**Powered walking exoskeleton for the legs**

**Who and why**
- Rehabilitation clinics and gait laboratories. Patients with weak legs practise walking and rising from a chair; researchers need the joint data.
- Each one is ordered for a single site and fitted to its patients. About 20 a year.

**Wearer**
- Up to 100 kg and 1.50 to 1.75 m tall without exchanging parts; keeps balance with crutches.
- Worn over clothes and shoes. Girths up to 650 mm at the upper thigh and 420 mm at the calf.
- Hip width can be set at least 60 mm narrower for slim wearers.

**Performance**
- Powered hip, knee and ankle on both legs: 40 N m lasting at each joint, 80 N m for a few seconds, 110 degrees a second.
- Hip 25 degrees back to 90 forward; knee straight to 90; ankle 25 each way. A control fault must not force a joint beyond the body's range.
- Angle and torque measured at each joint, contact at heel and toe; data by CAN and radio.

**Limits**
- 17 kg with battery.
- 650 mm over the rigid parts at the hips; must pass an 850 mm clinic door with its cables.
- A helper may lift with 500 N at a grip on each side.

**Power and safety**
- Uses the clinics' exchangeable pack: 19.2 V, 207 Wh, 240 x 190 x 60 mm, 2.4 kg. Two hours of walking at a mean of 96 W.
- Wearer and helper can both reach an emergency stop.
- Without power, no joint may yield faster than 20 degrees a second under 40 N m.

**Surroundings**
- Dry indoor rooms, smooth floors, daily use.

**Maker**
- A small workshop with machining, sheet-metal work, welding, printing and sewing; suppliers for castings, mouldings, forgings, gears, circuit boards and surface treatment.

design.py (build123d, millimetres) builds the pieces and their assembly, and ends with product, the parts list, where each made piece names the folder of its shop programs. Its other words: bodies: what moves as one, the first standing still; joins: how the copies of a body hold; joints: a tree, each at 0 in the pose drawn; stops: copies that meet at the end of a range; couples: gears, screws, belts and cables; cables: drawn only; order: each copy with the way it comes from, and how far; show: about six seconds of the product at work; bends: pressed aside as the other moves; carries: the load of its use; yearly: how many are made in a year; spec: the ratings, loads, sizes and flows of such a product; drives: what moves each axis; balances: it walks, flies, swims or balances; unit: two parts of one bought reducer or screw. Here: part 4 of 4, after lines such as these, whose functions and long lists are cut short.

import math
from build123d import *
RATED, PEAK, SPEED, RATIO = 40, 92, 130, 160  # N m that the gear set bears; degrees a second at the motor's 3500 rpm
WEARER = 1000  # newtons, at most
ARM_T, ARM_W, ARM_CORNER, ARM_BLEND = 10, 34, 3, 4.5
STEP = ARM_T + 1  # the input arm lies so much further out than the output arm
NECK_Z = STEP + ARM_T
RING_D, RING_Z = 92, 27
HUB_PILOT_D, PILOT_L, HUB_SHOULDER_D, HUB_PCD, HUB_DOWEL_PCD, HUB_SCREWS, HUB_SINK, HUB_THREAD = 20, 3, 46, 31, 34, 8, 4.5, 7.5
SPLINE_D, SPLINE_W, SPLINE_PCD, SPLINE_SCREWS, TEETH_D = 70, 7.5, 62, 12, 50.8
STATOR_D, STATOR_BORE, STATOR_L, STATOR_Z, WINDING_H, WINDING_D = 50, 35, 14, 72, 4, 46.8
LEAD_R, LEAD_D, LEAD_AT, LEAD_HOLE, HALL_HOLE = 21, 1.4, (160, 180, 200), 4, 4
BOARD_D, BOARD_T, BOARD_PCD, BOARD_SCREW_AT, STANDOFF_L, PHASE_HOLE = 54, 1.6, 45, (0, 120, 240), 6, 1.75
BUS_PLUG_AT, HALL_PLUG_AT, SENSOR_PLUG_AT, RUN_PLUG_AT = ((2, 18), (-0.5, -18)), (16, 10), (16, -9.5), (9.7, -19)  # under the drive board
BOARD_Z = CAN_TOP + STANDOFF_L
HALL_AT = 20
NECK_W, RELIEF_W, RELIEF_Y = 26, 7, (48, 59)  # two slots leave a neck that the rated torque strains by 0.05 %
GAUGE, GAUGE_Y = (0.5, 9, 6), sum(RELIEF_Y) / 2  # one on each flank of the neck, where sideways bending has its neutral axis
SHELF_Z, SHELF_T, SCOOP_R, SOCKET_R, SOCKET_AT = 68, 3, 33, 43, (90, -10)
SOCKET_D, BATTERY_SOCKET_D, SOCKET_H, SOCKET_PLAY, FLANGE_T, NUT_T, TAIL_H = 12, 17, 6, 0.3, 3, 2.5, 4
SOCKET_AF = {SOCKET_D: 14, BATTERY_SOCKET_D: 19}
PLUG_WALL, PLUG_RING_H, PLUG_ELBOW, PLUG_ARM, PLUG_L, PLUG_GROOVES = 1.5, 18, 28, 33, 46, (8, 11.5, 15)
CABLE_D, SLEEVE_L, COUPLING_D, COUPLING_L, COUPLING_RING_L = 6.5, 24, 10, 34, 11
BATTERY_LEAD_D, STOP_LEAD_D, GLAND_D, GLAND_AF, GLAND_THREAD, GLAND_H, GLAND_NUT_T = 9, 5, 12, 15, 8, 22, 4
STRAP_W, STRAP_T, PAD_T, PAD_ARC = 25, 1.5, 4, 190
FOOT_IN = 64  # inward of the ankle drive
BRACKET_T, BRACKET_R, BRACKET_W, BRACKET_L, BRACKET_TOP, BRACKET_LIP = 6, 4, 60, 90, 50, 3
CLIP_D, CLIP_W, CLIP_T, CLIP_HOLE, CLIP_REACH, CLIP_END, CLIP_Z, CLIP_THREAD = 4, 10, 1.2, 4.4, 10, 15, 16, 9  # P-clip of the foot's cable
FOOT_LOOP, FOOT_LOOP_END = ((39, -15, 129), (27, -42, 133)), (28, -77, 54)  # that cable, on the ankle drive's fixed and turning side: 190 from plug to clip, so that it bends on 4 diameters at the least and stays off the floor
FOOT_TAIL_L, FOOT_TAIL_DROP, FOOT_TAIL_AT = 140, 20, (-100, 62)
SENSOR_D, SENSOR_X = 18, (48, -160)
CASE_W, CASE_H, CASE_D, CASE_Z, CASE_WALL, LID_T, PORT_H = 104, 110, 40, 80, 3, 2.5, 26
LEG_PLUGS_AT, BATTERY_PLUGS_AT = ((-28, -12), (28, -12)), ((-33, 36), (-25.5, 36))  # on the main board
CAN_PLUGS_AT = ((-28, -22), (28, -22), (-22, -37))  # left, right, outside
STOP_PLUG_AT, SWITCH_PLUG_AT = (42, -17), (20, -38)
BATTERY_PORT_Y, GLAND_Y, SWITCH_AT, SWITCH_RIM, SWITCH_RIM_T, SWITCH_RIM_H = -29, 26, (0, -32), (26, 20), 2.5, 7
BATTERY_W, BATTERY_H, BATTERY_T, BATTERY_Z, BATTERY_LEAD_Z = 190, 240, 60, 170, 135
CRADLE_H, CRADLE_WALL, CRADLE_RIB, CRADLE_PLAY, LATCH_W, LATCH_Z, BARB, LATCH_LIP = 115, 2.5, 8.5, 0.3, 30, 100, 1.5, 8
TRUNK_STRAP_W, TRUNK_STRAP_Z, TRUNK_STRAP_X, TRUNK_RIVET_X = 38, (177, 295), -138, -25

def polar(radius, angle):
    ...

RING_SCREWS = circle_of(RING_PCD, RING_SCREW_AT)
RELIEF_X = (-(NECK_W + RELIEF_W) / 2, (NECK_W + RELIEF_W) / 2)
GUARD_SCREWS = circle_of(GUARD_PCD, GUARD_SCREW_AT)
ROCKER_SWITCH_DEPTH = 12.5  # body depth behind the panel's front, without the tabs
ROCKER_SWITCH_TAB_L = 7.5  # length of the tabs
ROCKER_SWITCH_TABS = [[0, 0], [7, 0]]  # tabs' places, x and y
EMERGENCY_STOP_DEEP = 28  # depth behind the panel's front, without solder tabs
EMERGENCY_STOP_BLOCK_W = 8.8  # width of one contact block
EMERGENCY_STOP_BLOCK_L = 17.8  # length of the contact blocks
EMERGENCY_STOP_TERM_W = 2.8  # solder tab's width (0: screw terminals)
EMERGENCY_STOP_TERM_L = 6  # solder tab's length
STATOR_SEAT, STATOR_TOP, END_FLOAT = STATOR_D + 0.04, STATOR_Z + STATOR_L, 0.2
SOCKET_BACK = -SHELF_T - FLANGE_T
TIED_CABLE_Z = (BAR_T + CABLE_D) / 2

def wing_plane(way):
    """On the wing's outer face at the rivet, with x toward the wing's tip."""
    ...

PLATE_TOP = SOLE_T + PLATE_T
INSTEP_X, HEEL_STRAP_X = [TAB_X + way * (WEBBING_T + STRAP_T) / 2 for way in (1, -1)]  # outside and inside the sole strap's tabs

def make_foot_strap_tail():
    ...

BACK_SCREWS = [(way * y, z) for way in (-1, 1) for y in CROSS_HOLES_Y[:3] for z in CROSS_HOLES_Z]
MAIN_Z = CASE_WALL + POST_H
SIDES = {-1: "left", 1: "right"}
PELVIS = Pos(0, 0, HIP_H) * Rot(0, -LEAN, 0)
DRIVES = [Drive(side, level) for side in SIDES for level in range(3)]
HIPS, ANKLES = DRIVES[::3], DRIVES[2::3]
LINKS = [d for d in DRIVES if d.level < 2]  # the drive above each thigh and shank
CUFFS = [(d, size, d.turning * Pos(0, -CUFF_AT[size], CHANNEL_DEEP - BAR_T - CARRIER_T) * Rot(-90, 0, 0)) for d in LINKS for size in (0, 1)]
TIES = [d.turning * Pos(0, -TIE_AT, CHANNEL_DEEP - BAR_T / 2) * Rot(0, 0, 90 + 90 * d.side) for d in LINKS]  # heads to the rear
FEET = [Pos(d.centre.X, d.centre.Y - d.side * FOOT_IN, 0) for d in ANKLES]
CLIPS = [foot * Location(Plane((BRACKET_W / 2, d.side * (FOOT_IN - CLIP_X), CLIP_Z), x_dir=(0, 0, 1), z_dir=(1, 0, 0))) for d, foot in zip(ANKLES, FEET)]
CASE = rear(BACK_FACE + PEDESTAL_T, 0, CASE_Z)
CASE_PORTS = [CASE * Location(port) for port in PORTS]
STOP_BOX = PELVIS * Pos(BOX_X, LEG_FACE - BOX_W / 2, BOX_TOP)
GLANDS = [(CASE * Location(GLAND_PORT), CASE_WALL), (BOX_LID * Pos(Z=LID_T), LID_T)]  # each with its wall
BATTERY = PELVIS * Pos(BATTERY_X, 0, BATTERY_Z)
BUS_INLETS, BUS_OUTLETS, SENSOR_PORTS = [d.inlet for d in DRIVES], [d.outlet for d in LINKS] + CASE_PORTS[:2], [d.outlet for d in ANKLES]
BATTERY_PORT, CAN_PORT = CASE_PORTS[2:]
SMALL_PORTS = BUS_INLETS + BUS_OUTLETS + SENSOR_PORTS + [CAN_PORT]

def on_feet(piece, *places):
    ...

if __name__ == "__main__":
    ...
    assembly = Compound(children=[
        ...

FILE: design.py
        *on_feet(make_foot_strap_tail(), Pos(FOOT_TAIL_AT[0], STRAP_T / 2 - HEEL_STRAP_X, FOOT_TAIL_AT[1]) * Rot(90, 0, FOOT_TAIL_DROP) * Pos(X=-FOOT_TAIL_L / 2)),  # Foot strap tail
    ])


# ================================================================ Product
BLACK, BRIGHT, RED, WEBBING = "black anodised", "aluminium", "#b5122b paint", "#17171a fabric"
AL7075, AL6061 = "aluminium 7075-T6", "aluminium 6061-T6"
MADE = [
    (AL7075, BLACK, ["Input arm", "Hip arm", "Output arm", "Ankle arm", "Link bar", "Left hip clamp", "Right hip clamp", "Crossbar", "Foot bracket", "Footplate", "Spine"]),
    (AL7075, BRIGHT, ["Side bar", "Back plate", "Output hub", "Gear housing", "Motor flange", "Motor can", "Rotor shaft"]),
    (AL6061, BRIGHT, ["Tall cuff carrier", "Short cuff carrier"]),
    (AL6061, BLACK, ["Handle", "Spine spacer"]),
    ("stainless steel 303", "stainless steel", ["Seal ring", "Cup clamp", "Sensor rod"]),
    ("stainless steel 420", "stainless steel", ["Stop collar"]),
    ("PA12", RED, ["Left joint cover", "Right joint cover", "Controller case", "Controller lid"]),
    ("brass C360", "brass", ["Magnet holder"]),
    ("PA12", "#f2c200 paint", ["Stop box", "Stop box lid"]),
    ("PA12", "black plastic", ["Battery cradle", "Stop guard"]),
    (AL7075, "#55535a paint", ["Tall cuff shell", "Short cuff shell"]),
    ("ABS", "#3c3650 plastic", ["Corset shell"]),
    ("foam", "#4b484e foam", ["Tall cuff liner", "Short cuff liner"]),
    ("foam", "#1e6fb8 foam", ["Corset pad"]),
    ("foam", "#202024 foam", ["Insole", "Fore sole", "Heel sole"]),
    ("felt", "#202024 fabric", ["Thigh pad", "Knee pad", "Calf pad", "Ankle pad", "Belly pad"]),
    ("fabric", "#c5cde6 fabric", ["Corset lining"]),
    ("fabric", WEBBING, ["Thigh strap", "Knee strap", "Calf strap", "Ankle strap", "Knee strap tail", "Trunk belt", "Sole strap", "Instep strap", "Heel strap", "Foot strap tail"]),
    ("fabric", WEBBING, ["Thigh hook tape", "Knee hook tape", "Calf hook tape", "Ankle hook tape", "Instep hook tape", "Heel hook tape", "Instep ring tab", "Heel ring tab"]),
    ("rubber", "black rubber", ["Outsole"]),
    ("FR4", "green", ["Drive board", "Main board"]),
]
STANDARD = {
    "Back plate screw": "ISO7380 M5x16", "Handle screw": "ISO4762 M8x110", "Clamp washer": "ISO7089 M5", "Clamp screw": "ISO4762 M5x30", "Spine screw": "ISO7380 M6x55",
    "Side bar bolt": "ISO4762 M6x25", "Side bar washer": "ISO7089 M6", "Dome nut": "DIN1587 M6", "Corset screw": "ISO7380 M5x12", "Corset rivet": "RIVET 4x5", "Cradle insert": "INSERT M5x6",
    "Case screw": "ISO7380 M4x12", "Main board screw": "TAPPING 2.9x9.5", "Lid screw": "TAPPING 2.9x9.5", "Hub screw": "ISO4762 M4x12", "Ring screw": "ISO4762 M4x16",
    "Cup screw": "ISO4762 M5x16", "O-ring": "ORING 70x1.5", "Motor bearing inner ring": "BEARING 6801", "Motor bearing outer ring": "BEARING 6801", "Spline screw": "ISO4762 M3x20",
    "Board screw": "ISO4762 M2.5x5", "Cover screw": "ISO7380 M3x12", "Link washer": "ISO7089 M5", "Link screw": "ISO4762 M5x25", "Cuff screw": "ISO7380 M4x12",
    "Bracket screw": "ISO7380 M5x12", "Footplate screw with thread lock": "ISO10642 M5x12",
    "Cradle screw": "ISO7380 M5x16", "Guard screw": "ISO7380 M3x6", "Clip screw": "ISO7380 M4x10", "Clamp top screw": "ISO7380 M4x10",
    "Stop box bolt": "ISO4762 M6x35", "Stop box screw": "TAPPING 2.9x9.5", "Cable gland": "GLAND M12",
}
REDUCER = "strain wave reducer, cup component set 20, 160 to 1, 40 N m, boss for 8 x M5 and 2 dowels"
MOTOR = "frameless torque motor 50 x 14, bore 26, 0.42 N m, Hall sensors, 10k thermistor, wound for 18 V, 10 A, 3500 rpm"
ROLLER_BEARING = "crossed roller bearing 40 x 65 x 10, split outer ring, 10.6 kN"
STOP_BUTTON_UNIT = "emergency stop button 16 mm, 30 mm head, twist release, 2 NC"
MAIN_SWITCH = "rectangular rocker switch 21 x 15, cut-out 19.2 x 13, 1-pole, 6 A"
COUPLING = "in-line cable connector pair, moulded on, 5 pins, 16 A"
BUCKLE = "side-release buckle 38 mm, acetal, black"
ANGLED_PLUG, STRAIGHT_PLUG = [f"circular power cable plug M12, L-coded, 5 pins, {way}, 63 V, 16 A" for way in ("angled", "straight")]
SENSOR_PLUG = "circular cable plug M12, A-coded, 4 pins, straight, 4 A"
BATTERY_PLUG = "circular power cable plug M17, 4 pins, angled, 25 A a pin"


def thread(male, size, pitch, start, end):
    return {"male": male, "d": size, "pitch": pitch, "from": [0, 0, start], "to": [0, 0, end]}


def unit(name, material, finish, grams, *threads):
    return {"bought": name, "material": material, "finish": finish, "grams": grams, **({"threads": list(threads)} if threads else {})}


def panel_socket(name, grams, size=SOCKET_D):
    return unit(f"circular {name}, panel socket for rear mounting", "brass, nickel plated", "nickel", grams, thread(True, size, 1, -SHELF_T, 2 * SOCKET_H))


def panel_nut(grams, size=SOCKET_D):
    return unit(f"panel nut M{size} x 1, {SOCKET_AF[size]} across flats", "brass, nickel plated", "nickel", grams, thread(False, size, 1, 0, NUT_T))


def coupling_ring(name, grams, size=SOCKET_D):
    return unit(name, "brass, nickel plated", "nickel", grams, thread(False, size, 1, 4, 2 * SOCKET_H))


PIECES = {name: {"folder": name.lower().replace(" ", "_"), "material": material, "finish": finish} for material, finish, names in MADE for name in names}
PIECES |= {name: {"bought": size} for name, size in STANDARD.items()}
PIECES |= {name: {"bought": STANDARD[name], "finish": "stainless steel"} for name in ("Handle screw", "Clamp screw", "Clamp top screw", "Link screw")}
PIECES |= {name: unit("hardened dowel pin 3 m6 x 8, steel, ISO 8734", "hardened steel", "ground steel", 0.44) for name in ("Hub dowel", "Cup dowel")}
PIECES |= {
    "Hip screw": {"bought": "ISO4762 M5x16", "finish": "blackened steel"},
    "Cuff rivet": {"bought": "RIVET 4x6", "finish": "blackened steel"},
    "Circular spline": unit(REDUCER, "cast iron", "grey steel", 130),
    "Flexspline": unit(REDUCER, "alloy steel", "bright steel", 56),
    "Wave generator": unit(REDUCER, "bearing steel", "bright steel", 84),
    "Output bearing outer ring": unit(ROLLER_BEARING, "bearing steel", "ground steel", 92.7),
    "Output bearing inner ring": unit(ROLLER_BEARING, "bearing steel", "ground steel", 67.3),
    "Motor stator": unit(MOTOR, "laminated silicon steel", "steel", 69.3),
    "Motor windings": unit(MOTOR, "copper, potted", "copper", 43),
    "Motor rotor": unit(MOTOR, "steel ring with neodymium magnets", "nickel", 48.8),
    "Motor leads": unit(MOTOR, "copper wire in ptfe, glass-epoxy board", "green", 2),
    "Ring dowel": unit("hardened dowel pin 4 m6 x 10, steel, ISO 8734", "hardened steel", "ground steel", 1),
    "Stop pin": unit("hardened dowel pin 6 m6 x 26, steel, ISO 8734", "hardened steel", "ground steel", 5.7),
    "Stop buffer": unit("polyurethane buffer sleeve 12 x 6 x 5, 90 Shore A", "polyurethane rubber", "black rubber", 0.5),
    "Spline dowel": unit("hardened dowel pin 3 m6 x 20, steel, ISO 8734", "hardened steel", "ground steel", 1.1),
    "Rod bush": unit("sintered bronze bush 3 x 6 x 4", "sintered bronze SINT-A50, oil-soaked", "bronze, brass-coloured", 0.56),
    "Corset washer": unit("large or penny washer ISO7093 M5, 15 x 1, zinc steel", "mild steel", "zinc steel", 1.21),
    "Bolt washer": unit("large or penny washer ISO7093 M6, 18 x 1.6, zinc steel", "mild steel", "zinc steel", 2.8),
    "Stop box sleeve": unit("aluminium round spacer M6 x 10, plain, outside 12", "aluminium", "aluminium", 2.19),
    "Gland nut": unit("gland locknut M12 x 1.5, 15 across flats", "pa6", "black plastic", 0.5, thread(False, GLAND_D, 1.5, 0, GLAND_NUT_T)),
    "Lip seal": unit("rotary shaft seal 50 x 58 x 4, type G, nbr", "rubber NBR", "black rubber", 4),
    "Key": unit("parallel key DIN 6885 A 3 x 3 x 10", "steel C45", "steel", 0.7),
    "Circlip": unit("shaft circlip DIN 471 9 x 1, groove 8.6 x 1.1", "spring steel", "blackened steel", 0.3) | {"flexible": True},
    "Encoder magnet": unit("diametric disc magnet 6 x 2.5 for the absolute angle encoder AS5047D", "neodymium", "nickel", 0.53),
    "Strain gauge": unit("foil strain gauge sensor, half bridge, 1 kOhm, coated", "polyimide", "white plastic", 0.1),
    "Sole sensor": unit("force-sensing resistor, sensor 18 mm, 100 N", "PET", "black plastic", 0.3),
    "Thermal pad": unit("gap filler thermal pad 8 x 30 x 6.5, 3 W/mK, insulating", "silicone", "grey rubber", 4),
    "Cable clip": unit("nylon P-clip 4 mm, 10 wide, M4, black", "pa6", "black plastic", 0.55) | {"flexible": True},
    "Cable tie": unit("cable tie 3.6 x 140, nylon, 180 N", "pa66", "black plastic", 0.71) | {"flexible": True},
    "Standoff": unit("male-female hexagon standoff M2.5 x 6 + 6, 5 across flats, brass", "brass", "brass", 1.1, thread(True, 2.5, 0.45, 0, -6), thread(False, 2.5, 0.45, STANDOFF_L, 1.5)),
    "Bus socket": panel_socket("power connector M12, L-coded, 5 pins, 63 V, 16 A", 10),
    "Sensor socket": panel_socket("connector M12, A-coded, 4 pins, 4 A", 10),
    "CAN socket": panel_socket("connector M12, B-coded, 5 pins, 4 A", 10),
    "Battery socket": panel_socket("power connector M17, 4 pins, 25 A a pin", 20, BATTERY_SOCKET_D),
    "Socket nut": panel_nut(1.2),
    "Battery socket nut": panel_nut(1.8, BATTERY_SOCKET_D),
    "Angled plug": unit(ANGLED_PLUG, "TPU", "black plastic", 10),
    "Angled plug ring": coupling_ring(ANGLED_PLUG, 7),
    "Straight plug": unit(STRAIGHT_PLUG, "TPU", "black plastic", 7),
    "Straight plug ring": coupling_ring(STRAIGHT_PLUG, 7),
    "Sensor plug": unit(SENSOR_PLUG, "TPU", "black plastic", 7),
    "Sensor plug ring": coupling_ring(SENSOR_PLUG, 7),
    "Battery plug": unit(BATTERY_PLUG, "TPU", "black plastic", 20),
    "Battery plug ring": coupling_ring(BATTERY_PLUG, 10, BATTERY_SOCKET_D),
    "Cable sleeve": unit("heat-shrink marker sleeve, cable tag 9 x 24", "polyolefin", "#f0204a plastic", 0.5),
    "Cable coupling": unit(COUPLING, "TPU", "black plastic", 4),
    "Cable coupling ring": unit(COUPLING, "brass, nickel plated", "nickel", 3),
    "Socket cap": unit("screw cap for M12 connectors", "pa6", "black plastic", 1.5, thread(False, SOCKET_D, 1, 4, 2 * SOCKET_H)),
    "Heel ring": unit("welded rectangular ring for 38 mm webbing, wire 3", "stainless steel", "stainless steel", 6.2),
    "Instep ring": unit("welded rectangular ring for 50 mm webbing, wire 4", "stainless steel", "stainless steel", 14),
    "Strap loop": unit("wire loop with riveting chape for 25 mm webbing", "stainless steel", "stainless steel", 9),
    "Buckle socket": unit(BUCKLE, "pom", "black plastic", 6.4),
    "Buckle plug": unit(BUCKLE, "pom", "black plastic", 5.6),
    "Battery": unit("lithium iron phosphate battery pack 19.2 V 10.8 Ah 207 Wh, 240 x 190 x 60, keyed case, with BMS protection, thermistor and lead", "ABS", "black plastic", 2400),
    "Main switch housing": unit(MAIN_SWITCH, "pa66", "black plastic", 2.8),
    "Main switch rocker": unit(MAIN_SWITCH, "pa66", "black plastic", 0.9),
    "Stop button body": unit(STOP_BUTTON_UNIT, "pa6", "yellow plastic", 5, thread(True, 16, 1, -9.5, -0.5)),
    "Stop button head": unit(STOP_BUTTON_UNIT, "pa6", "red plastic", 6),
    "Stop button nut": unit(STOP_BUTTON_UNIT, "pa6", "grey plastic", 1.5, thread(False, 16, 1, -5.9, -2)),
    "Stop button contacts": unit(STOP_BUTTON_UNIT, "pa6", "grey plastic", 5),
}
BODIES = {"pelvis": []} | {d.lower: [] for d in DRIVES} | {f"{d.name} rotor": [] for d in DRIVES}
JOINS, STOPS, BENDS = [], [], []


def copies(name, index=0, each=1):
    """The copies of a piece that belong to the index-th drive, cuff or foot."""
    return [f"{name}-{index * each + k + 1}" for k in range(each)]


def join(ones, others, how):
    JOINS.extend([one, other, how] for one in ones for other in others)


def put(names, way=None, travel=40, body=None, **more):
    """A step of the order; it also enters the copies in their body."""
    if body:
        BODIES[body] += names
    return {"put": names, **({"from": [round(v, 5) for v in way], "travel": travel} if way is not None else {}), **more}


def group(name, steps):
    return {"group": name, "steps": steps}


def toward(place, x, y, z):
    return (place * Pos(x, y, z)).position - place.position


def socket_steps(port, body):
    """The socket from inside, and its nut from outside."""
    out = toward(port, 0, 0, 1)
    if port is BATTERY_PORT:
        socket, nut = copies("Battery socket"), copies("Battery socket nut")
    else:
        number = next(k for k, other in enumerate(SMALL_PORTS) if other is port)
        kinds = copies("Bus socket", 0, len(BUS_INLETS + BUS_OUTLETS)) + copies("Sensor socket", 0, len(SENSOR_PORTS)) + copies("CAN socket")
        socket, nut = [kinds[number]], copies("Socket nut", number)
    way_in = put(socket, -out, 20, body) if body else put(socket, path=[list(-out * 25), list(toward(CASE, 0, 0, 30))])
    return [way_in, put(nut, out, 15, body)]


def gland_steps(number):
    out = toward(GLANDS[number][0], 0, 0, 1)
    return [put(copies("Cable gland", number), out, 12), put(copies("Gland nut", number), -out, 9)]


def drive_steps(d):
    """Builds one drive on the bench, from the input arm outward; the gear set is greased, and its screws get medium thread lock. Hub and ring screws are tightened to 3 N m."""
    of = lambda name, each=1: copies(name, d.number, each)
    leg, rotor, out = d.number // 3, f"{d.name} rotor", Vector(0, d.side, 0)
    ring = copies("Input arm", 2 * leg + d.level - 1) if d.level else copies("Hip arm", leg)
    arm = copies("Output arm", 2 * leg + d.level) if d.level < 2 else copies("Ankle arm", leg)
    inner, outer = of("Motor bearing inner ring", 2), of("Motor bearing outer ring", 2)
    BODIES[d.lower] += of("Output bearing inner ring")
    BODIES[d.upper] += of("Output bearing outer ring") + outer
    BODIES[rotor] += inner
    join(of("Stop pin", 2) + of("Ring dowel") + of("Lip seal"), ring, "press")
    JOINS.extend([buffer, pin, "press"] for buffer, pin in zip(of("Stop buffer", 2), of("Stop pin", 2)))
    JOINS.extend([collar, pin, "glue"] for collar, pin in zip(of("Stop collar", 2), of("Stop pin", 2)))
    STOPS.extend({"joint": d.name, "at": end, "between": arm + [collar]} for end, collar in zip(d.range, of("Stop collar", 2)))
    BENDS.extend([buffer] + arm for buffer in of("Stop buffer", 2))
    join(of("Hub dowel", 2), arm, "press")
    join(of("Cup dowel"), of("Flexspline"), "press")
    join(of("Spline dowel"), of("Gear housing"), "press")
    join(of("Rod bush"), of("Rotor shaft"), "press")
    join(of("Strain gauge", 2), ring, "glue")
    join(of("Magnet holder"), of("Sensor rod") + of("Encoder magnet"), "glue")
    join(of("Motor rotor"), of("Rotor shaft"), "glue")
    join(of("Motor stator"), of("Motor can"), "glue")
    join(inner, of("Rotor shaft"), "press")
    join(of("Circlip"), of("Rotor shaft"), "snap")
    join(of("Thermal pad"), of("Motor can"), "glue")  # it holds by its own tack and the board's squeeze
    join(of("Motor leads"), of("Drive board"), "solder")
    return [group(d.name, [
        put(ring, body=d.upper),
        put(of("Strain gauge", 2), out, 20, d.upper),
        put(of("Ring dowel"), out, 12, d.upper),
        put(of("Output bearing outer ring") + of("Output bearing inner ring"), out, 25),
        put(of("Lip seal"), -out, 15, d.upper),
        put(of("Output hub"), out, 30, d.lower),
        group(f"{d.name} housing", [put(of("Gear housing"), body=d.upper), put(of("Spline dowel"), out, 15, d.upper)]),
        put([f"@{d.name} housing"], out, 20),
        put(of("Ring screw", len(RING_SCREWS)), -out, 30, d.upper),
        put(of("Stop pin", 2), -out, 25, d.upper),
        put(of("Stop collar", 2), -out, 15, d.upper),
        put(of("Stop buffer", 2), -out, 12, d.upper),
        put(of("Seal ring"), -out, 20, d.lower),
        group(f"{d.name} arm", [put(arm, body=d.lower), put(of("Hub dowel", 2), out, 10, d.lower)]),
        put([f"@{d.name} arm"], -out, 20),
        put(of("Hub screw", HUB_SCREWS), -out, 25, d.lower),
        put(of("Stop guard"), -out, 15, d.lower),
        put(of("Guard screw", len(GUARD_SCREWS)), -out, 12, d.lower),
        put(of("Circular spline"), out, 20, d.upper),
        put(of("O-ring"), out, 10, d.upper),
        group(f"{d.name} cup", [put(of("Flexspline"), body=d.lower), put(of("Cup dowel"), out, 40, d.lower)]),
        put([f"@{d.name} cup"], out, 40),
        put(of("Cup clamp"), out, 35, d.lower),
        put(of("Cup screw", HUB_SCREWS), out, 45, d.lower),
        group(rotor, [
            put(of("Rotor shaft"), body=rotor),
            put(of("Rod bush"), out, 12, rotor),
            put(of("Motor rotor"), out, 35, rotor),
            put([inner[1], outer[1]], out, 12),
            put([inner[0], outer[0]], -out, 28),
            put(of("Motor flange"), -out, 28, d.upper),
            put(of("Key"), toward(d.fixed, 0, 1, 0), 10, rotor, path=[list(toward(d.fixed, 0, 3, 0)), list(-out * 20)]),
            put(of("Wave generator"), -out, 22, rotor),
            put(of("Circlip"), -out, 10, rotor)]),
        put([f"@{rotor}"], out, 65),
        group(f"{d.name} stator", [put(of("Motor can"), body=d.upper), put(of("Motor stator") + of("Motor windings") + of("Motor leads"), -out, 55, d.upper)]),
        put([f"@{d.name} stator"], out, 50),
        put(of("Spline screw", SPLINE_SCREWS), out, 65, d.upper),
        group(f"{d.name} rod", [put(of("Sensor rod"), body=d.lower), put(of("Magnet holder"), out, 10, d.lower), put(of("Encoder magnet"), out, 10, d.lower)]),
        put([f"@{d.name} rod"], out, 85),
        put(of("Standoff", 3), out, 20, d.upper),
        put(of("Thermal pad"), out, 15, d.upper),
        put(of("Drive board"), out, 10, d.upper),
        put(of("Board screw", 3), out, 12, d.upper),
        group(f"{d.name} cover", [put(copies(f"{SIDES[d.side].title()} joint cover", d.level), body=d.upper), *socket_steps(d.inlet, d.upper), *socket_steps(d.outlet, d.upper)]),
        put([f"@{d.name} cover"], out, 105),
        put(of("Cover screw", 3)[:2], out, 20, d.upper),
        put(of("Cover screw", 3)[2:], toward(d.fixed, 0, -1, 0), 14, d.upper, path=[list(toward(d.fixed, 0, -14, 0)), list(out * 20)])])]


def cuff_steps(number):
    d, size, at = CUFFS[number]
    of = lambda name: copies(f"{('Tall', 'Short')[size]} cuff {name}", number // 2)
    limb = ("Thigh", "Knee", "Calf", "Ankle")[2 * d.level + size]
    strap, pad = copies(f"{limb} strap", number // 4), copies(f"{limb} pad", number // 4)
    loops, rivets, inward = copies("Strap loop", number, 2), copies("Cuff rivet", number, 2), toward(at, 0, 1, 0)
    join(of("liner"), of("shell"), "glue")
    join(strap, loops, "linked")  # sewn round one loop; led through the other, folded back and closed by hook and loop
    hooks = copies(f"{limb} hook tape", number // 4)
    join(pad + hooks, strap, "sew")
    steps = [put(of("shell"), body=d.lower)]
    for loop, rivet, way in zip(loops, rivets, (-1, 1)):
        out = toward(at * Location(wing_plane(way)), 0, 0, 1)
        steps += [put([loop], out, 15, d.lower), put([rivet], out, 15, d.lower)]
    steps += [put(of("carrier"), -inward, 15, d.lower), put(copies("Cuff screw", number, 2), inward, 20, d.lower), put(of("liner"), inward, 30, d.lower),
              put(strap, body=d.lower, in_place="threaded"), put(hooks, toward(at, 0, 0, 1), 30, d.lower), put(pad, toward(at, 0, 0, 1), 70, d.lower)]
    if limb == "Knee":
        tail = copies("Knee strap tail", number // 4)
        join(tail, strap, "sew")  # it is the strap's own free end
        steps.append(put(tail, inward, 20, d.lower))
    return [group(f"cuff {number + 1}", steps)]


def foot_steps(d):
    of = lambda name, each=1: copies(name, d.number // 3, each)
    up, down = (0, 0, 1), (0, 0, -1)
    out, under = Vector(0, d.side, 0), of("Fore sole") + of("Heel sole") + of("Sole strap")
    join(under + of("Insole") + of("Sole sensor", 2), of("Footplate"), "glue")
    join(of("Outsole"), under, "glue")
    join(of("Foot strap tail"), of("Sole strap"), "sew")  # it is a strap's own free end
    straps = []
    for kind, way in (("Heel", -out), ("Instep", out)):  # a ring goes onto its tab before this is folded and sewn, and is then captive
        strap, tab, ring, hooks = [of(f"{kind} {name}") for name in ("strap", "ring tab", "ring", "hook tape")]
        join(strap + tab, of("Sole strap"), "sew")
        join(hooks, strap, "sew")
        straps += [group(f"{d.lower} {kind.lower()} ring", [put(tab, body=d.lower), put(ring, body=d.lower, along=tab[0])]), put([f"@{d.lower} {kind.lower()} ring"], way, 15),
                   put(strap, body=d.lower, in_place="threaded"), put(hooks, body=d.lower, in_place="threaded")]
    return [group(d.lower, [
        put(of("Footplate"), body=d.lower), put(of("Foot bracket"), up, 20, d.lower), put(of("Footplate screw with thread lock", 4), down, 15, d.lower),
        put(of("Sole strap"), down, 60, d.lower), put(of("Sole sensor", 2), up, 10, d.lower), put(of("Insole"), up, 60, d.lower),
        put(of("Fore sole") + of("Heel sole"), down, 15, d.lower), put(of("Outsole"), down, 15, d.lower)]),
        put([f"@{d.lower}"], -out, 30), put(of("Bracket screw", 4), -out, 20, d.lower),
        put(of("Cable clip"), (1, 0, 0), 15, d.lower), put(of("Clip screw"), (1, 0, 0), 15, d.lower),
        put(of("Foot strap tail"), (0, 1, 0), 10, d.lower), *straps]


def leg_steps(side):
    hip, knee, ankle = [d for d in DRIVES if d.side == side]
    out = Vector(0, side, 0)
    steps = drive_steps(hip) + [put([f"@{hip.name}"])]
    for above, below in ((hip, knee), (knee, ankle)):
        link = LINKS.index(above)
        steps.append(put(copies("Link bar", link), -out, 20, above.lower))
        for cuff in (2 * link, 2 * link + 1):
            if cuff % 2:
                steps += drive_steps(below) + [put([f"@{below.name}"], out, 30)]
            steps += cuff_steps(cuff) + [put([f"@cuff {cuff + 1}"], -out, 20), put(copies("Link washer", cuff, 2), out, 10, above.lower), put(copies("Link screw", cuff, 2), out, 35, above.lower)]
    return [group(f"{SIDES[side]} leg", steps + foot_steps(ankle))]


def stop_box_steps():
    up = toward(PELVIS, 0, 0, 1)
    return [group("stop box", [
        put(["Stop box-1"]), put(["Stop button body-1", "Stop button head-1"], up, 20), put(["Stop button nut-1"], -up, 60), put(["Stop button contacts-1"], -up, 60),
        group("stop box lid", [put(["Stop box lid-1"]), *gland_steps(1)]), put(["@stop box lid"], -up, 15), put(copies("Stop box screw", 0, 2), -up, 15)]),
        put(["@stop box"], (0, -1, 0), 15), put(["Stop box sleeve-1"], (0, -1, 0), 15)]


def corset_steps():
    """The belts go round the shell, and the spine slides down between them and it."""
    back, up = toward(PELVIS, 1, 0, 0), toward(PELVIS, 0, 0, 1)
    steps = [put(["Corset shell-1"])]
    for k in range(len(TRUNK_STRAP_Z)):
        belt = copies("Trunk belt", k)
        join(copies("Buckle plug", k), belt, "linked")  # laced through the plug's ladder lock, where its length is set
        join(copies("Buckle socket", k) + copies("Belly pad", k), belt, "sew")
        steps += [group(f"belt {k + 1}", [put(copies("Buckle socket", k) + copies("Buckle plug", k)), put(belt, in_place="threaded"), put(copies("Belly pad", k), back, 20)]), put([f"@belt {k + 1}"], up, 240)]
    steps += [put(copies("Corset rivet", k, 2), (0, side, 0), 15) for k, side in enumerate(SIDES)]
    steps += [put(["Spine-1"], up, 290), put(copies("Corset washer", 0, 4), -back, 10), put(copies("Corset screw", 0, 4), -back, 20),
              group("cradle", [put(["Battery cradle-1"]), put(copies("Cradle insert", 0, 4), -back, 12)]), put(["@cradle"], back, 15), put(copies("Cradle screw", 0, 4), -back, 25)]
    return [group("corset", steps), put(["@corset"], -back, 30), put(copies("Spine screw", 0, 4), -back, 60), put(["Corset pad-1"], up, 340), put(["Corset lining-1"], up, 360)]


def pelvis_steps():
    back, up = toward(PELVIS, 1, 0, 0), toward(PELVIS, 0, 0, 1)
    join(copies("Cradle insert", 0, 4), ["Battery cradle-1"], "press")  # knurled, and pressed in hot
    join(["Battery-1"], ["Battery cradle-1"], "snap")
    join(["Main switch housing-1"], ["Controller lid-1"], "snap")
    join(["Corset pad-1"], ["Corset shell-1", "Corset lining-1"], "glue")
    steps = [put(["Back plate-1"]), put(copies("Crossbar", 0, 2), back, 20), put(copies("Back plate screw", 0, len(BACK_SCREWS)), -back, 25),
             put(["Controller case-1"], back, 30), put(copies("Case screw", 0, 4), back, 55)]
    for port in CASE_PORTS:
        steps += socket_steps(port, None)
    steps += [put(["Main board-1"], back, 45), put(copies("Main board screw", 0, 4), back, 45), *gland_steps(0)]
    steps += [put(["Controller lid-1"], back, 15), put(["Main switch housing-1", "Main switch rocker-1"], back, 30), put(copies("Lid screw", 0, 4), back, 15)]
    for k, side in enumerate(SIDES):
        out = (0, side, 0)
        steps += [put(copies("Side bar", k), out, 15), put(copies("Handle", k), out, 15), put(copies("Handle screw", k), out, 125)]
    steps += stop_box_steps()
    for k, (side, bolt) in enumerate(zip(SIDES, ("Side bar bolt-1", "Stop box bolt-1"))):
        out = Vector(0, side, 0)
        steps += [put(copies("Bolt washer", k), -out, 15), put([bolt], -out, 45), put(copies("Side bar washer", k), out, 15), put(copies("Dome nut", k), out, 15), put([f"{SIDES[side].title()} hip clamp-1"], out, 20),
                  put(copies("Clamp washer", k, 4), out, 10), put(copies("Clamp screw", k, 4), out, 40), put(copies("Clamp top screw", k), up, 15)]
    return steps + [put(copies("Spine spacer", 0, 4), -back, 15)] + corset_steps() + [put(["Battery-1"], up, CRADLE_H + 15)]


ORDER = pelvis_steps()  # every screw of frame, links and feet that is not moved for a wearer gets medium thread lock
for hip in HIPS:
    ORDER += leg_steps(hip.side) + [put([f"@{SIDES[hip.side]} leg"], path=[[0, -hip.side * 0.5, 0], list(toward(PELVIS, 0, 0, -70))]), put(copies("Hip screw", hip.number // 3, 2), (0, hip.side, 0), 25)]
for kind, ports, bodies in (("Angled", BUS_INLETS, [d.upper for d in DRIVES]), ("Straight", BUS_OUTLETS, [d.upper for d in LINKS] + [None, None]),
                            ("Sensor", SENSOR_PORTS, [d.upper for d in ANKLES]), ("Battery", [BATTERY_PORT], [None])):
    ORDER += [put(copies(f"{kind} plug", k) + copies(f"{kind} plug ring", k), toward(port, 0, 0, 1), 12, body) for k, (port, body) in enumerate(zip(ports, bodies))]
ORDER += [put(copies("Cable sleeve", k), toward(at, 0, 0, 1), 10, body) for k, (at, body) in enumerate((at, d.upper) for d in DRIVES for at in d.sleeves)]
ORDER += [put(copies("Cable coupling", k) + copies("Cable coupling ring", k), (0, d.side, 0), 15, d.lower) for k, d in enumerate(LINKS)]
for k, d in enumerate(LINKS):
    join(copies("Cable tie", k), copies("Link bar", k), "tie")
    ORDER.append(put(copies("Cable tie", k), body=d.lower, in_place="tied"))
ORDER.append(put(["Socket cap-1"], toward(CAN_PORT, 0, 0, 1), 12))


def cable(diameter, finish, *points):
    """Points are (body, place, point) or (body, place, point, direction); without one the cable runs on smoothly."""
    spots = [(place * Pos(*point)).position for _, place, point, *_ in points]
    through = []
    for k, (body, place, _, *way) in enumerate(points):
        heading = toward(place, *way[0]) if way else (spots[k + 1] - spots[k]).normalized() + (spots[k] - spots[k - 1]).normalized()
        through.append([body, [round(v, 2) for v in spots[k]], [round(v, 3) for v in heading.normalized()]])
    return {"d": diameter, "finish": finish, "through": through}


AHEAD, BEHIND = (0, 0, 1), (0, 0, -1)
SOCKET_TAIL = (0, 0, SOCKET_BACK - TAIL_H)
PLUG_MOUTH, PLUG_TOP = (4.5, 3.2), (10.5, 6.5)  # where wires enter the power and the signal plugs


def into_inlet(d):
    """The end of a jumper: through the sleeve into the angled plug."""
    return [(d.upper, d.sleeves[0], (0, 0, SLEEVE_L), BEHIND), (d.upper, d.sleeves[0], (0, 0, 0), BEHIND), (d.upper, d.inlet, (PLUG_ARM, 0, PLUG_ELBOW), (-1, 0, 0))]


def leg_cables(side):
    hip, knee, ankle = [d for d in DRIVES if d.side == side]
    port, foot, hand = CASE_PORTS[side > 0], FEET[side > 0], -side
    cables = [cable(CABLE_D, "black rubber", ("pelvis", port, (0, 0, PLUG_L), AHEAD), ("pelvis", PELVIS, (222, side * 150, 72)), ("pelvis", PELVIS, (184, side * 235, 38)),
                    ("pelvis", PELVIS, (122, side * 286, 14)), *into_inlet(hip))]
    for above, below in ((hip, knee), (knee, ankle)):
        cables.append(cable(CABLE_D, "black rubber", (above.upper, above.outlet, (0, 0, PLUG_L), AHEAD), *[(above.upper, above.sleeves[1], (0, 0, z), AHEAD) for z in (0, SLEEVE_L)],
                            *[(above.upper, above.fixed, (hand * x, y, z)) for x, y, z in ((58, -26, 166), (74, -46, 162))],
                            *[(above.lower, above.turning, (hand * x, y, z)) for x, y, z in ((66, -38, 124), (50, -44, 76), (28, -80, 40))],
                            *[(above.lower, above.coupling, (0, 0, z), AHEAD) for z in (0, COUPLING_L + COUPLING_RING_L)],
                            (above.lower, TIES[LINKS.index(above)], (0, 0, TIED_CABLE_Z), (0, -hand, 0)),
                            *[(below.upper, below.fixed, (hand * x, y, z)) for x, y, z in ((12, 125, 46), (38, 84, 70), (64, 86, 100), (52, 104, 119))], *into_inlet(below)))
    clip, gap_x, gap_y, lead_z = CLIPS[side > 0], BRACKET_W / 2 + 3, -side * (BRACKET_L - FOOT_IN + 2), PLATE_TOP + 1
    fork = (ankle.lower, foot, (gap_x, side * 36, PLATE_TOP + 2.5), (0, -side, 0))
    cables.append(cable(CLIP_D, "black rubber", (ankle.upper, ankle.outlet, (0, 0, PLUG_L), AHEAD), *[(ankle.upper, ankle.fixed, (hand * x, y, z)) for x, y, z in FOOT_LOOP],
                        (ankle.lower, ankle.turning, (hand * FOOT_LOOP_END[0], *FOOT_LOOP_END[1:])), *[(ankle.lower, clip, (0, hand * y, CLIP_D / 2 + CLIP_T), (0, -hand, 0)) for y in (CLIP_W / 2, -CLIP_W / 2)], fork))
    heel = [(gap_x + 1, side * 6, lead_z), (SENSOR_X[0] - SENSOR_D / 2, 0, lead_z)]
    toe = [(gap_x, gap_y + side * 5, lead_z), (gap_x - 5, gap_y, lead_z), (5 - gap_x, gap_y, lead_z), (-gap_x, gap_y + side * 5, lead_z), (-gap_x, -side * 5, lead_z), (-gap_x - 5, 0, lead_z), (SENSOR_X[1] + SENSOR_D / 2, 0, lead_z)]
    ways = [(0, -side, 0), (-1, 0, 0), (-1, 0, 0), (0, side, 0), (0, side, 0), (-1, 0, 0), (-1, 0, 0)]
    cables.append(cable(1.5, "black rubber", fork, (ankle.lower, foot, heel[0]), (ankle.lower, foot, heel[1], (1, 0, 0))))
    cables.append(cable(1.5, "black rubber", fork, *[(ankle.lower, foot, spot, way) for spot, way in zip(toe, ways)]))
    return cables


def drive_wires(d):
    """Under the cover: the link from socket to socket, and sockets, gauges and Hall sensors each to its plug under the drive board."""
    def wire(diameter, finish, start, spots, mouth, way):
        return cable(diameter, finish, start, *[(d.upper, d.fixed, spot) for spot in spots], (d.upper, d.fixed, (*mouth, BOARD_Z - 1.6), way))

    def along(*spots):
        return [d.round(*spot) for spot in spots]

    def to_sensor_plug(diameter, finish, start, spots):
        """The board lies alike in both legs, so a wire from the far side goes on round the motor."""
        far = spots[-1][0] < 0
        rest = ((34, 235, 73), (29.4, 285, 82), (29.2, 322, 95)) if far else ((34, -42, 76), (29.3, -22, 94))
        return wire(diameter, finish, start, spots + [(*polar(r, a), z) for r, a, z in rest], (SENSOR_PLUG_AT[0] + PLUG_MOUTH[1], SENSOR_PLUG_AT[1] + (-1.5 if far else 1.5)), (-1, 0, 0))

    (x_in, y_in), (x_out, y_out) = BUS_PLUG_AT
    inlet, outlet, hall = (d.upper, d.inlet, SOCKET_TAIL, BEHIND), (d.upper, d.outlet, SOCKET_TAIL, BEHIND), polar(LEAD_R, HALL_AT)
    down, across = along((44, -21, 50), (43, -38, 53)), along((44, 79, 49), (44, 55, 45), (44, 25, 45))
    to_second_plug = along((39, -56, 68), (34, -74, 84), (29.4, -86, 97)), (x_out, y_out - PLUG_MOUTH[0]), (0, 1, 0)
    if d in ANKLES:
        wires = [to_sensor_plug(2, "yellow plastic", outlet, down + along((40, -44, 63))),
                 wire(2.5, "red plastic", inlet, across + along((44, -15, 43), (44, -42, 47), (42, -54, 56)) + to_second_plug[0], *to_second_plug[1:])]
    else:
        wires = [wire(2.5, "red plastic", outlet, down + to_second_plug[0], *to_second_plug[1:]),
                 cable(4, "red plastic", inlet, *[(d.upper, d.fixed, spot) for spot in across + along((44, 1, 49))], (*outlet[:3], AHEAD))]
    wires.append(wire(1, "green plastic", (d.upper, d.fixed, to_second_plug[0][-1], AHEAD), [], (RUN_PLUG_AT[0], RUN_PLUG_AT[1] - PLUG_MOUTH[1]), (0, 1, 0)))  # the run line leaves the bundle
    bridge = (d.upper, d.fixed, (0, GAUGE_Y - 4, RING_Z + 2), AHEAD)  # where the two half bridges' leads meet
    for side, slot in zip((-1, 1), RELIEF_X):
        gauge = (d.upper, d.fixed, (side * (NECK_W / 2 + GAUGE[0]), GAUGE_Y - 3, STEP + ARM_T / 2), (side, -1, 0.5))
        wires.append(cable(1, "white plastic", gauge, (d.upper, d.fixed, (slot, RELIEF_Y[0] - 1.5, NECK_Z)), (d.upper, d.fixed, (slot / 2, RELIEF_Y[0], NECK_Z + 4)), bridge))
    return wires + [wire(2.5, "red plastic", inlet, along((44, 101, 50), (43, 118, 53), (38, 130, 68), (32, 116, 86), (29.2, 96, 97)), (x_in, y_in + PLUG_MOUTH[0]), (0, -1, 0)),
                    to_sensor_plug(2, "white plastic", bridge, along((48, 102, 37), (46, 132, 45), (42, 175, 60))),
                    cable(2, "blue plastic", (d.upper, d.fixed, (*hall, STATOR_TOP + WINDING_H + 1.2), AHEAD), (d.upper, d.fixed, (*hall, BOARD_Z - 3), AHEAD))]


def case_wires():
    top = MAIN_Z + BOARD_T
    wires = [cable(4, "red plastic", ("pelvis", port, SOCKET_TAIL, BEHIND), ("pelvis", CASE, (*plug, top + PLUG_TOP[0]), BEHIND))
             for port, plug in zip(CASE_PORTS[:2] + 2 * [BATTERY_PORT], LEG_PLUGS_AT + BATTERY_PLUGS_AT)]
    wires += [cable(1.5, "blue plastic", ("pelvis", port, (0, 3, SOCKET_TAIL[2]), BEHIND), ("pelvis", CASE, (*plug, top + PLUG_TOP[1]), BEHIND)) for port, plug in zip(CASE_PORTS[:2] + [CAN_PORT], CAN_PLUGS_AT)]
    for way, (tab, _) in zip((-1, 1), ROCKER_SWITCH_TABS):
        wires.append(cable(1.5, "yellow plastic", ("pelvis", CASE, (SWITCH_AT[0] + tab, SWITCH_AT[1], CASE_D + LID_T - ROCKER_SWITCH_DEPTH - ROCKER_SWITCH_TAB_L), BEHIND),
                           ("pelvis", CASE, (SWITCH_PLUG_AT[0] + way, SWITCH_PLUG_AT[1], top + PLUG_TOP[1]), BEHIND)))
    wires.append(cable(BATTERY_LEAD_D, "black rubber", ("pelvis", BATTERY, (0, BATTERY_W / 2 + 14, BATTERY_LEAD_Z), (0, 1, 0)), ("pelvis", BATTERY, (12, BATTERY_W / 2 + 50, 85)),
                       ("pelvis", BATTERY, (48, BATTERY_W / 2 + 15, 8)), ("pelvis", BATTERY_PORT, (PLUG_ARM, 0, PLUG_ELBOW), (-1, 0, 0))))
    return wires

def stop_wires():
    """Four cores, from both tabs of each of the button's two NC blocks to the main board's plug."""
    (case, _), (box, _) = GLANDS
    inner, outer = (0, 0, -GLAND_THREAD), (0, 0, GLAND_H)
    wires = [cable(STOP_LEAD_D, "black rubber", ("pelvis", box, inner, AHEAD), ("pelvis", box, outer, AHEAD), ("pelvis", PELVIS, (176, 144, -12)), ("pelvis", PELVIS, (212, 62, -26)),
                   ("pelvis", case, outer, BEHIND), ("pelvis", case, inner, BEHIND))]
    tabs = [(block * EMERGENCY_STOP_BLOCK_W / 2, end * (EMERGENCY_STOP_BLOCK_L / 2 - 0.8 * EMERGENCY_STOP_TERM_W)) for block in (-1, 1) for end in (-1, 1)]
    for pin, tab in enumerate(tabs):
        wires.append(cable(1.2, "yellow plastic", ("pelvis", STOP_BOX, (*tab, -EMERGENCY_STOP_DEEP - EMERGENCY_STOP_TERM_L), BEHIND), ("pelvis", box, inner, AHEAD)))
        wires.append(cable(1.2, "yellow plastic", ("pelvis", case, inner, BEHIND), ("pelvis", CASE, (STOP_PLUG_AT[0], STOP_PLUG_AT[1] + 3 - 2 * pin, MAIN_Z + BOARD_T + PLUG_TOP[1]), BEHIND)))
    return wires


def stride(left, right):
    return {d.name: round(angle - d.swing, 1) for d, angle in zip(DRIVES, left + right)}


STANCE, PUSH, SWING, STRIKE = (22, -6, 4), (8, -12, 14), (52, -65, 8), (44, -8, -8)

product = {
    "name": "Lower-limb walking exoskeleton, worn",
    "yearly": 20,  # an estimate: it is built to order for laboratories and clinics
    "pieces": PIECES,
    "bodies": BODIES,
    "joins": JOINS,
    # Each range ends on steel; the controller stops short of the buffers. Link lengths, the width and depth of the pelvis, straps, buckles,
    #   main switch and stop button are set by hand, and are listed as fixed
    "joints": [{"name": d.name, "type": "hinge", "on": d.upper, "moves": d.lower, "at": list(d.centre), "axis": [0, 1, 0], "range": d.range} for d in DRIVES]
              + [{"name": f"{d.name} rotor", "type": "hinge", "on": d.upper, "moves": f"{d.name} rotor", "at": list(d.centre + Vector(0, d.side * STATOR_Z, 0)), "axis": [0, 1, 0]} for d in DRIVES],
    "stops": STOPS,
    "bends": BENDS,
    "couples": [{"follows": f"{d.name} rotor", "drive": d.name, "ratio": -RATIO, "between": copies("Wave generator", d.number) + copies("Flexspline", d.number), "unit": True} for d in DRIVES],
    "drives": [{"joint": d.name, "by": copies("Motor stator", d.number) + copies("Motor rotor", d.number), "rated": RATED, "peak": PEAK, "speed": SPEED, "brake": False} for d in DRIVES],
    "balances": True,  # it walks, but the wearer keeps the balance, with crutches
    # Rails
    #   19.2 V battery, 5 A mean and 60 A for 2 s, as in rising from a chair: lead, M17 socket with two 25 A pins a pole, two XT30 plugs, 60 A fuse, then two 70 A DC relays
    #     in series. Each coil is fed through the main switch, its own NC block of the stop button and its own transistor. The first relay closes onto a 10 ohm resistor
    #     that charges the bus; the second then bridges it. The controller reads the voltage behind each, and doesn't start if one is welded.
    #   Stop latch: either block of the button also clears a flip-flop, which bars both relays whatever the controller asks, until the main switch is turned off and on.
    #   Leg bus, 15 A rms and 30 A for 2 s a leg, which the controller shares out among the three drives: 15 A thermal breaker, XT30 plug, 16 A sockets.
    #   Brake chopper on the bus, 3.3 ohm behind a 121 deg C thermal fuse: it comes on above 23.8 V, and the latch keeps it on whenever the drives are cut.
    #   Run line, 19.2 V and 1 mA a leg: from the stop button's second block through 2.2 kOhm to the run plug of each drive board, the green lead.
    #   3.3 V on the main board, stepped down behind a 1 A fuse of its own and the main switch: gait controller, radio and two CAN transceivers (legs, outside bus).
    #   3.3 V on each drive board, stepped down from the leg bus; the gate driver has its own charge pump.
    # Power-off brake: without the run line, the bus or its own controller, each drive board opens its bridge and shorts the motor's phases. A joint is then not held,
    #   but yields by only 13 degrees a second under its rated torque.
    # Each leg is a chain of jumpers with plus, minus, a CAN pair and the run line: controller to hip, hip to knee, knee to ankle. Under a cover the chain passes from socket to socket
    #   by 2.5 mm2 wires, and the drive board draws only its own current, through both its bus plugs (26 A). Its three-phase bridge (10 A rated, 21 A peak) takes the motor leads,
    #   which are soldered in; the blue lead brings the Hall sensors and the winding's thermistor, the white one the strain gauges; the angle encoder chip faces the magnet.
    #   A drive cuts its current back from 100 deg C in the winding, and goes to its power-off brake at 120.
    #   The ankle's second socket takes the heel and toe sensors.
    "cables": [c for side in SIDES for c in leg_cables(side)] + [w for d in DRIVES for w in drive_wires(d)] + case_wires() + stop_wires(),
    "order": ORDER,
    "show": [{"move": stride(*legs), "seconds": seconds} for legs, seconds in (
        ((SWING, STANCE), 1), ((STRIKE, PUSH), 0.8), ((STANCE, SWING), 1), ((PUSH, STRIKE), 0.8), (((90, -80, 20), STANCE), 1.2), ((STANCE, (30, -10, -15)), 0.8))]
            + [{"move": {d.name: 0 for d in DRIVES}, "seconds": 0.8}],
    "carries": [{"on": copies("Insole", 0, 2), "newtons": WEARER}],
    "spec": {"grams": 17000, "volts": 19.2, "watts": 96, "run_hours": 2, "size": [None, 650, None],
             "loads": [{"joint": d.name, "newton_metres": RATED} for d in DRIVES] + [{"on": handle, "newtons": WEARER / 2, "way": [0, 0, 1]} for handle in copies("Handle", 0, 2)]},
}
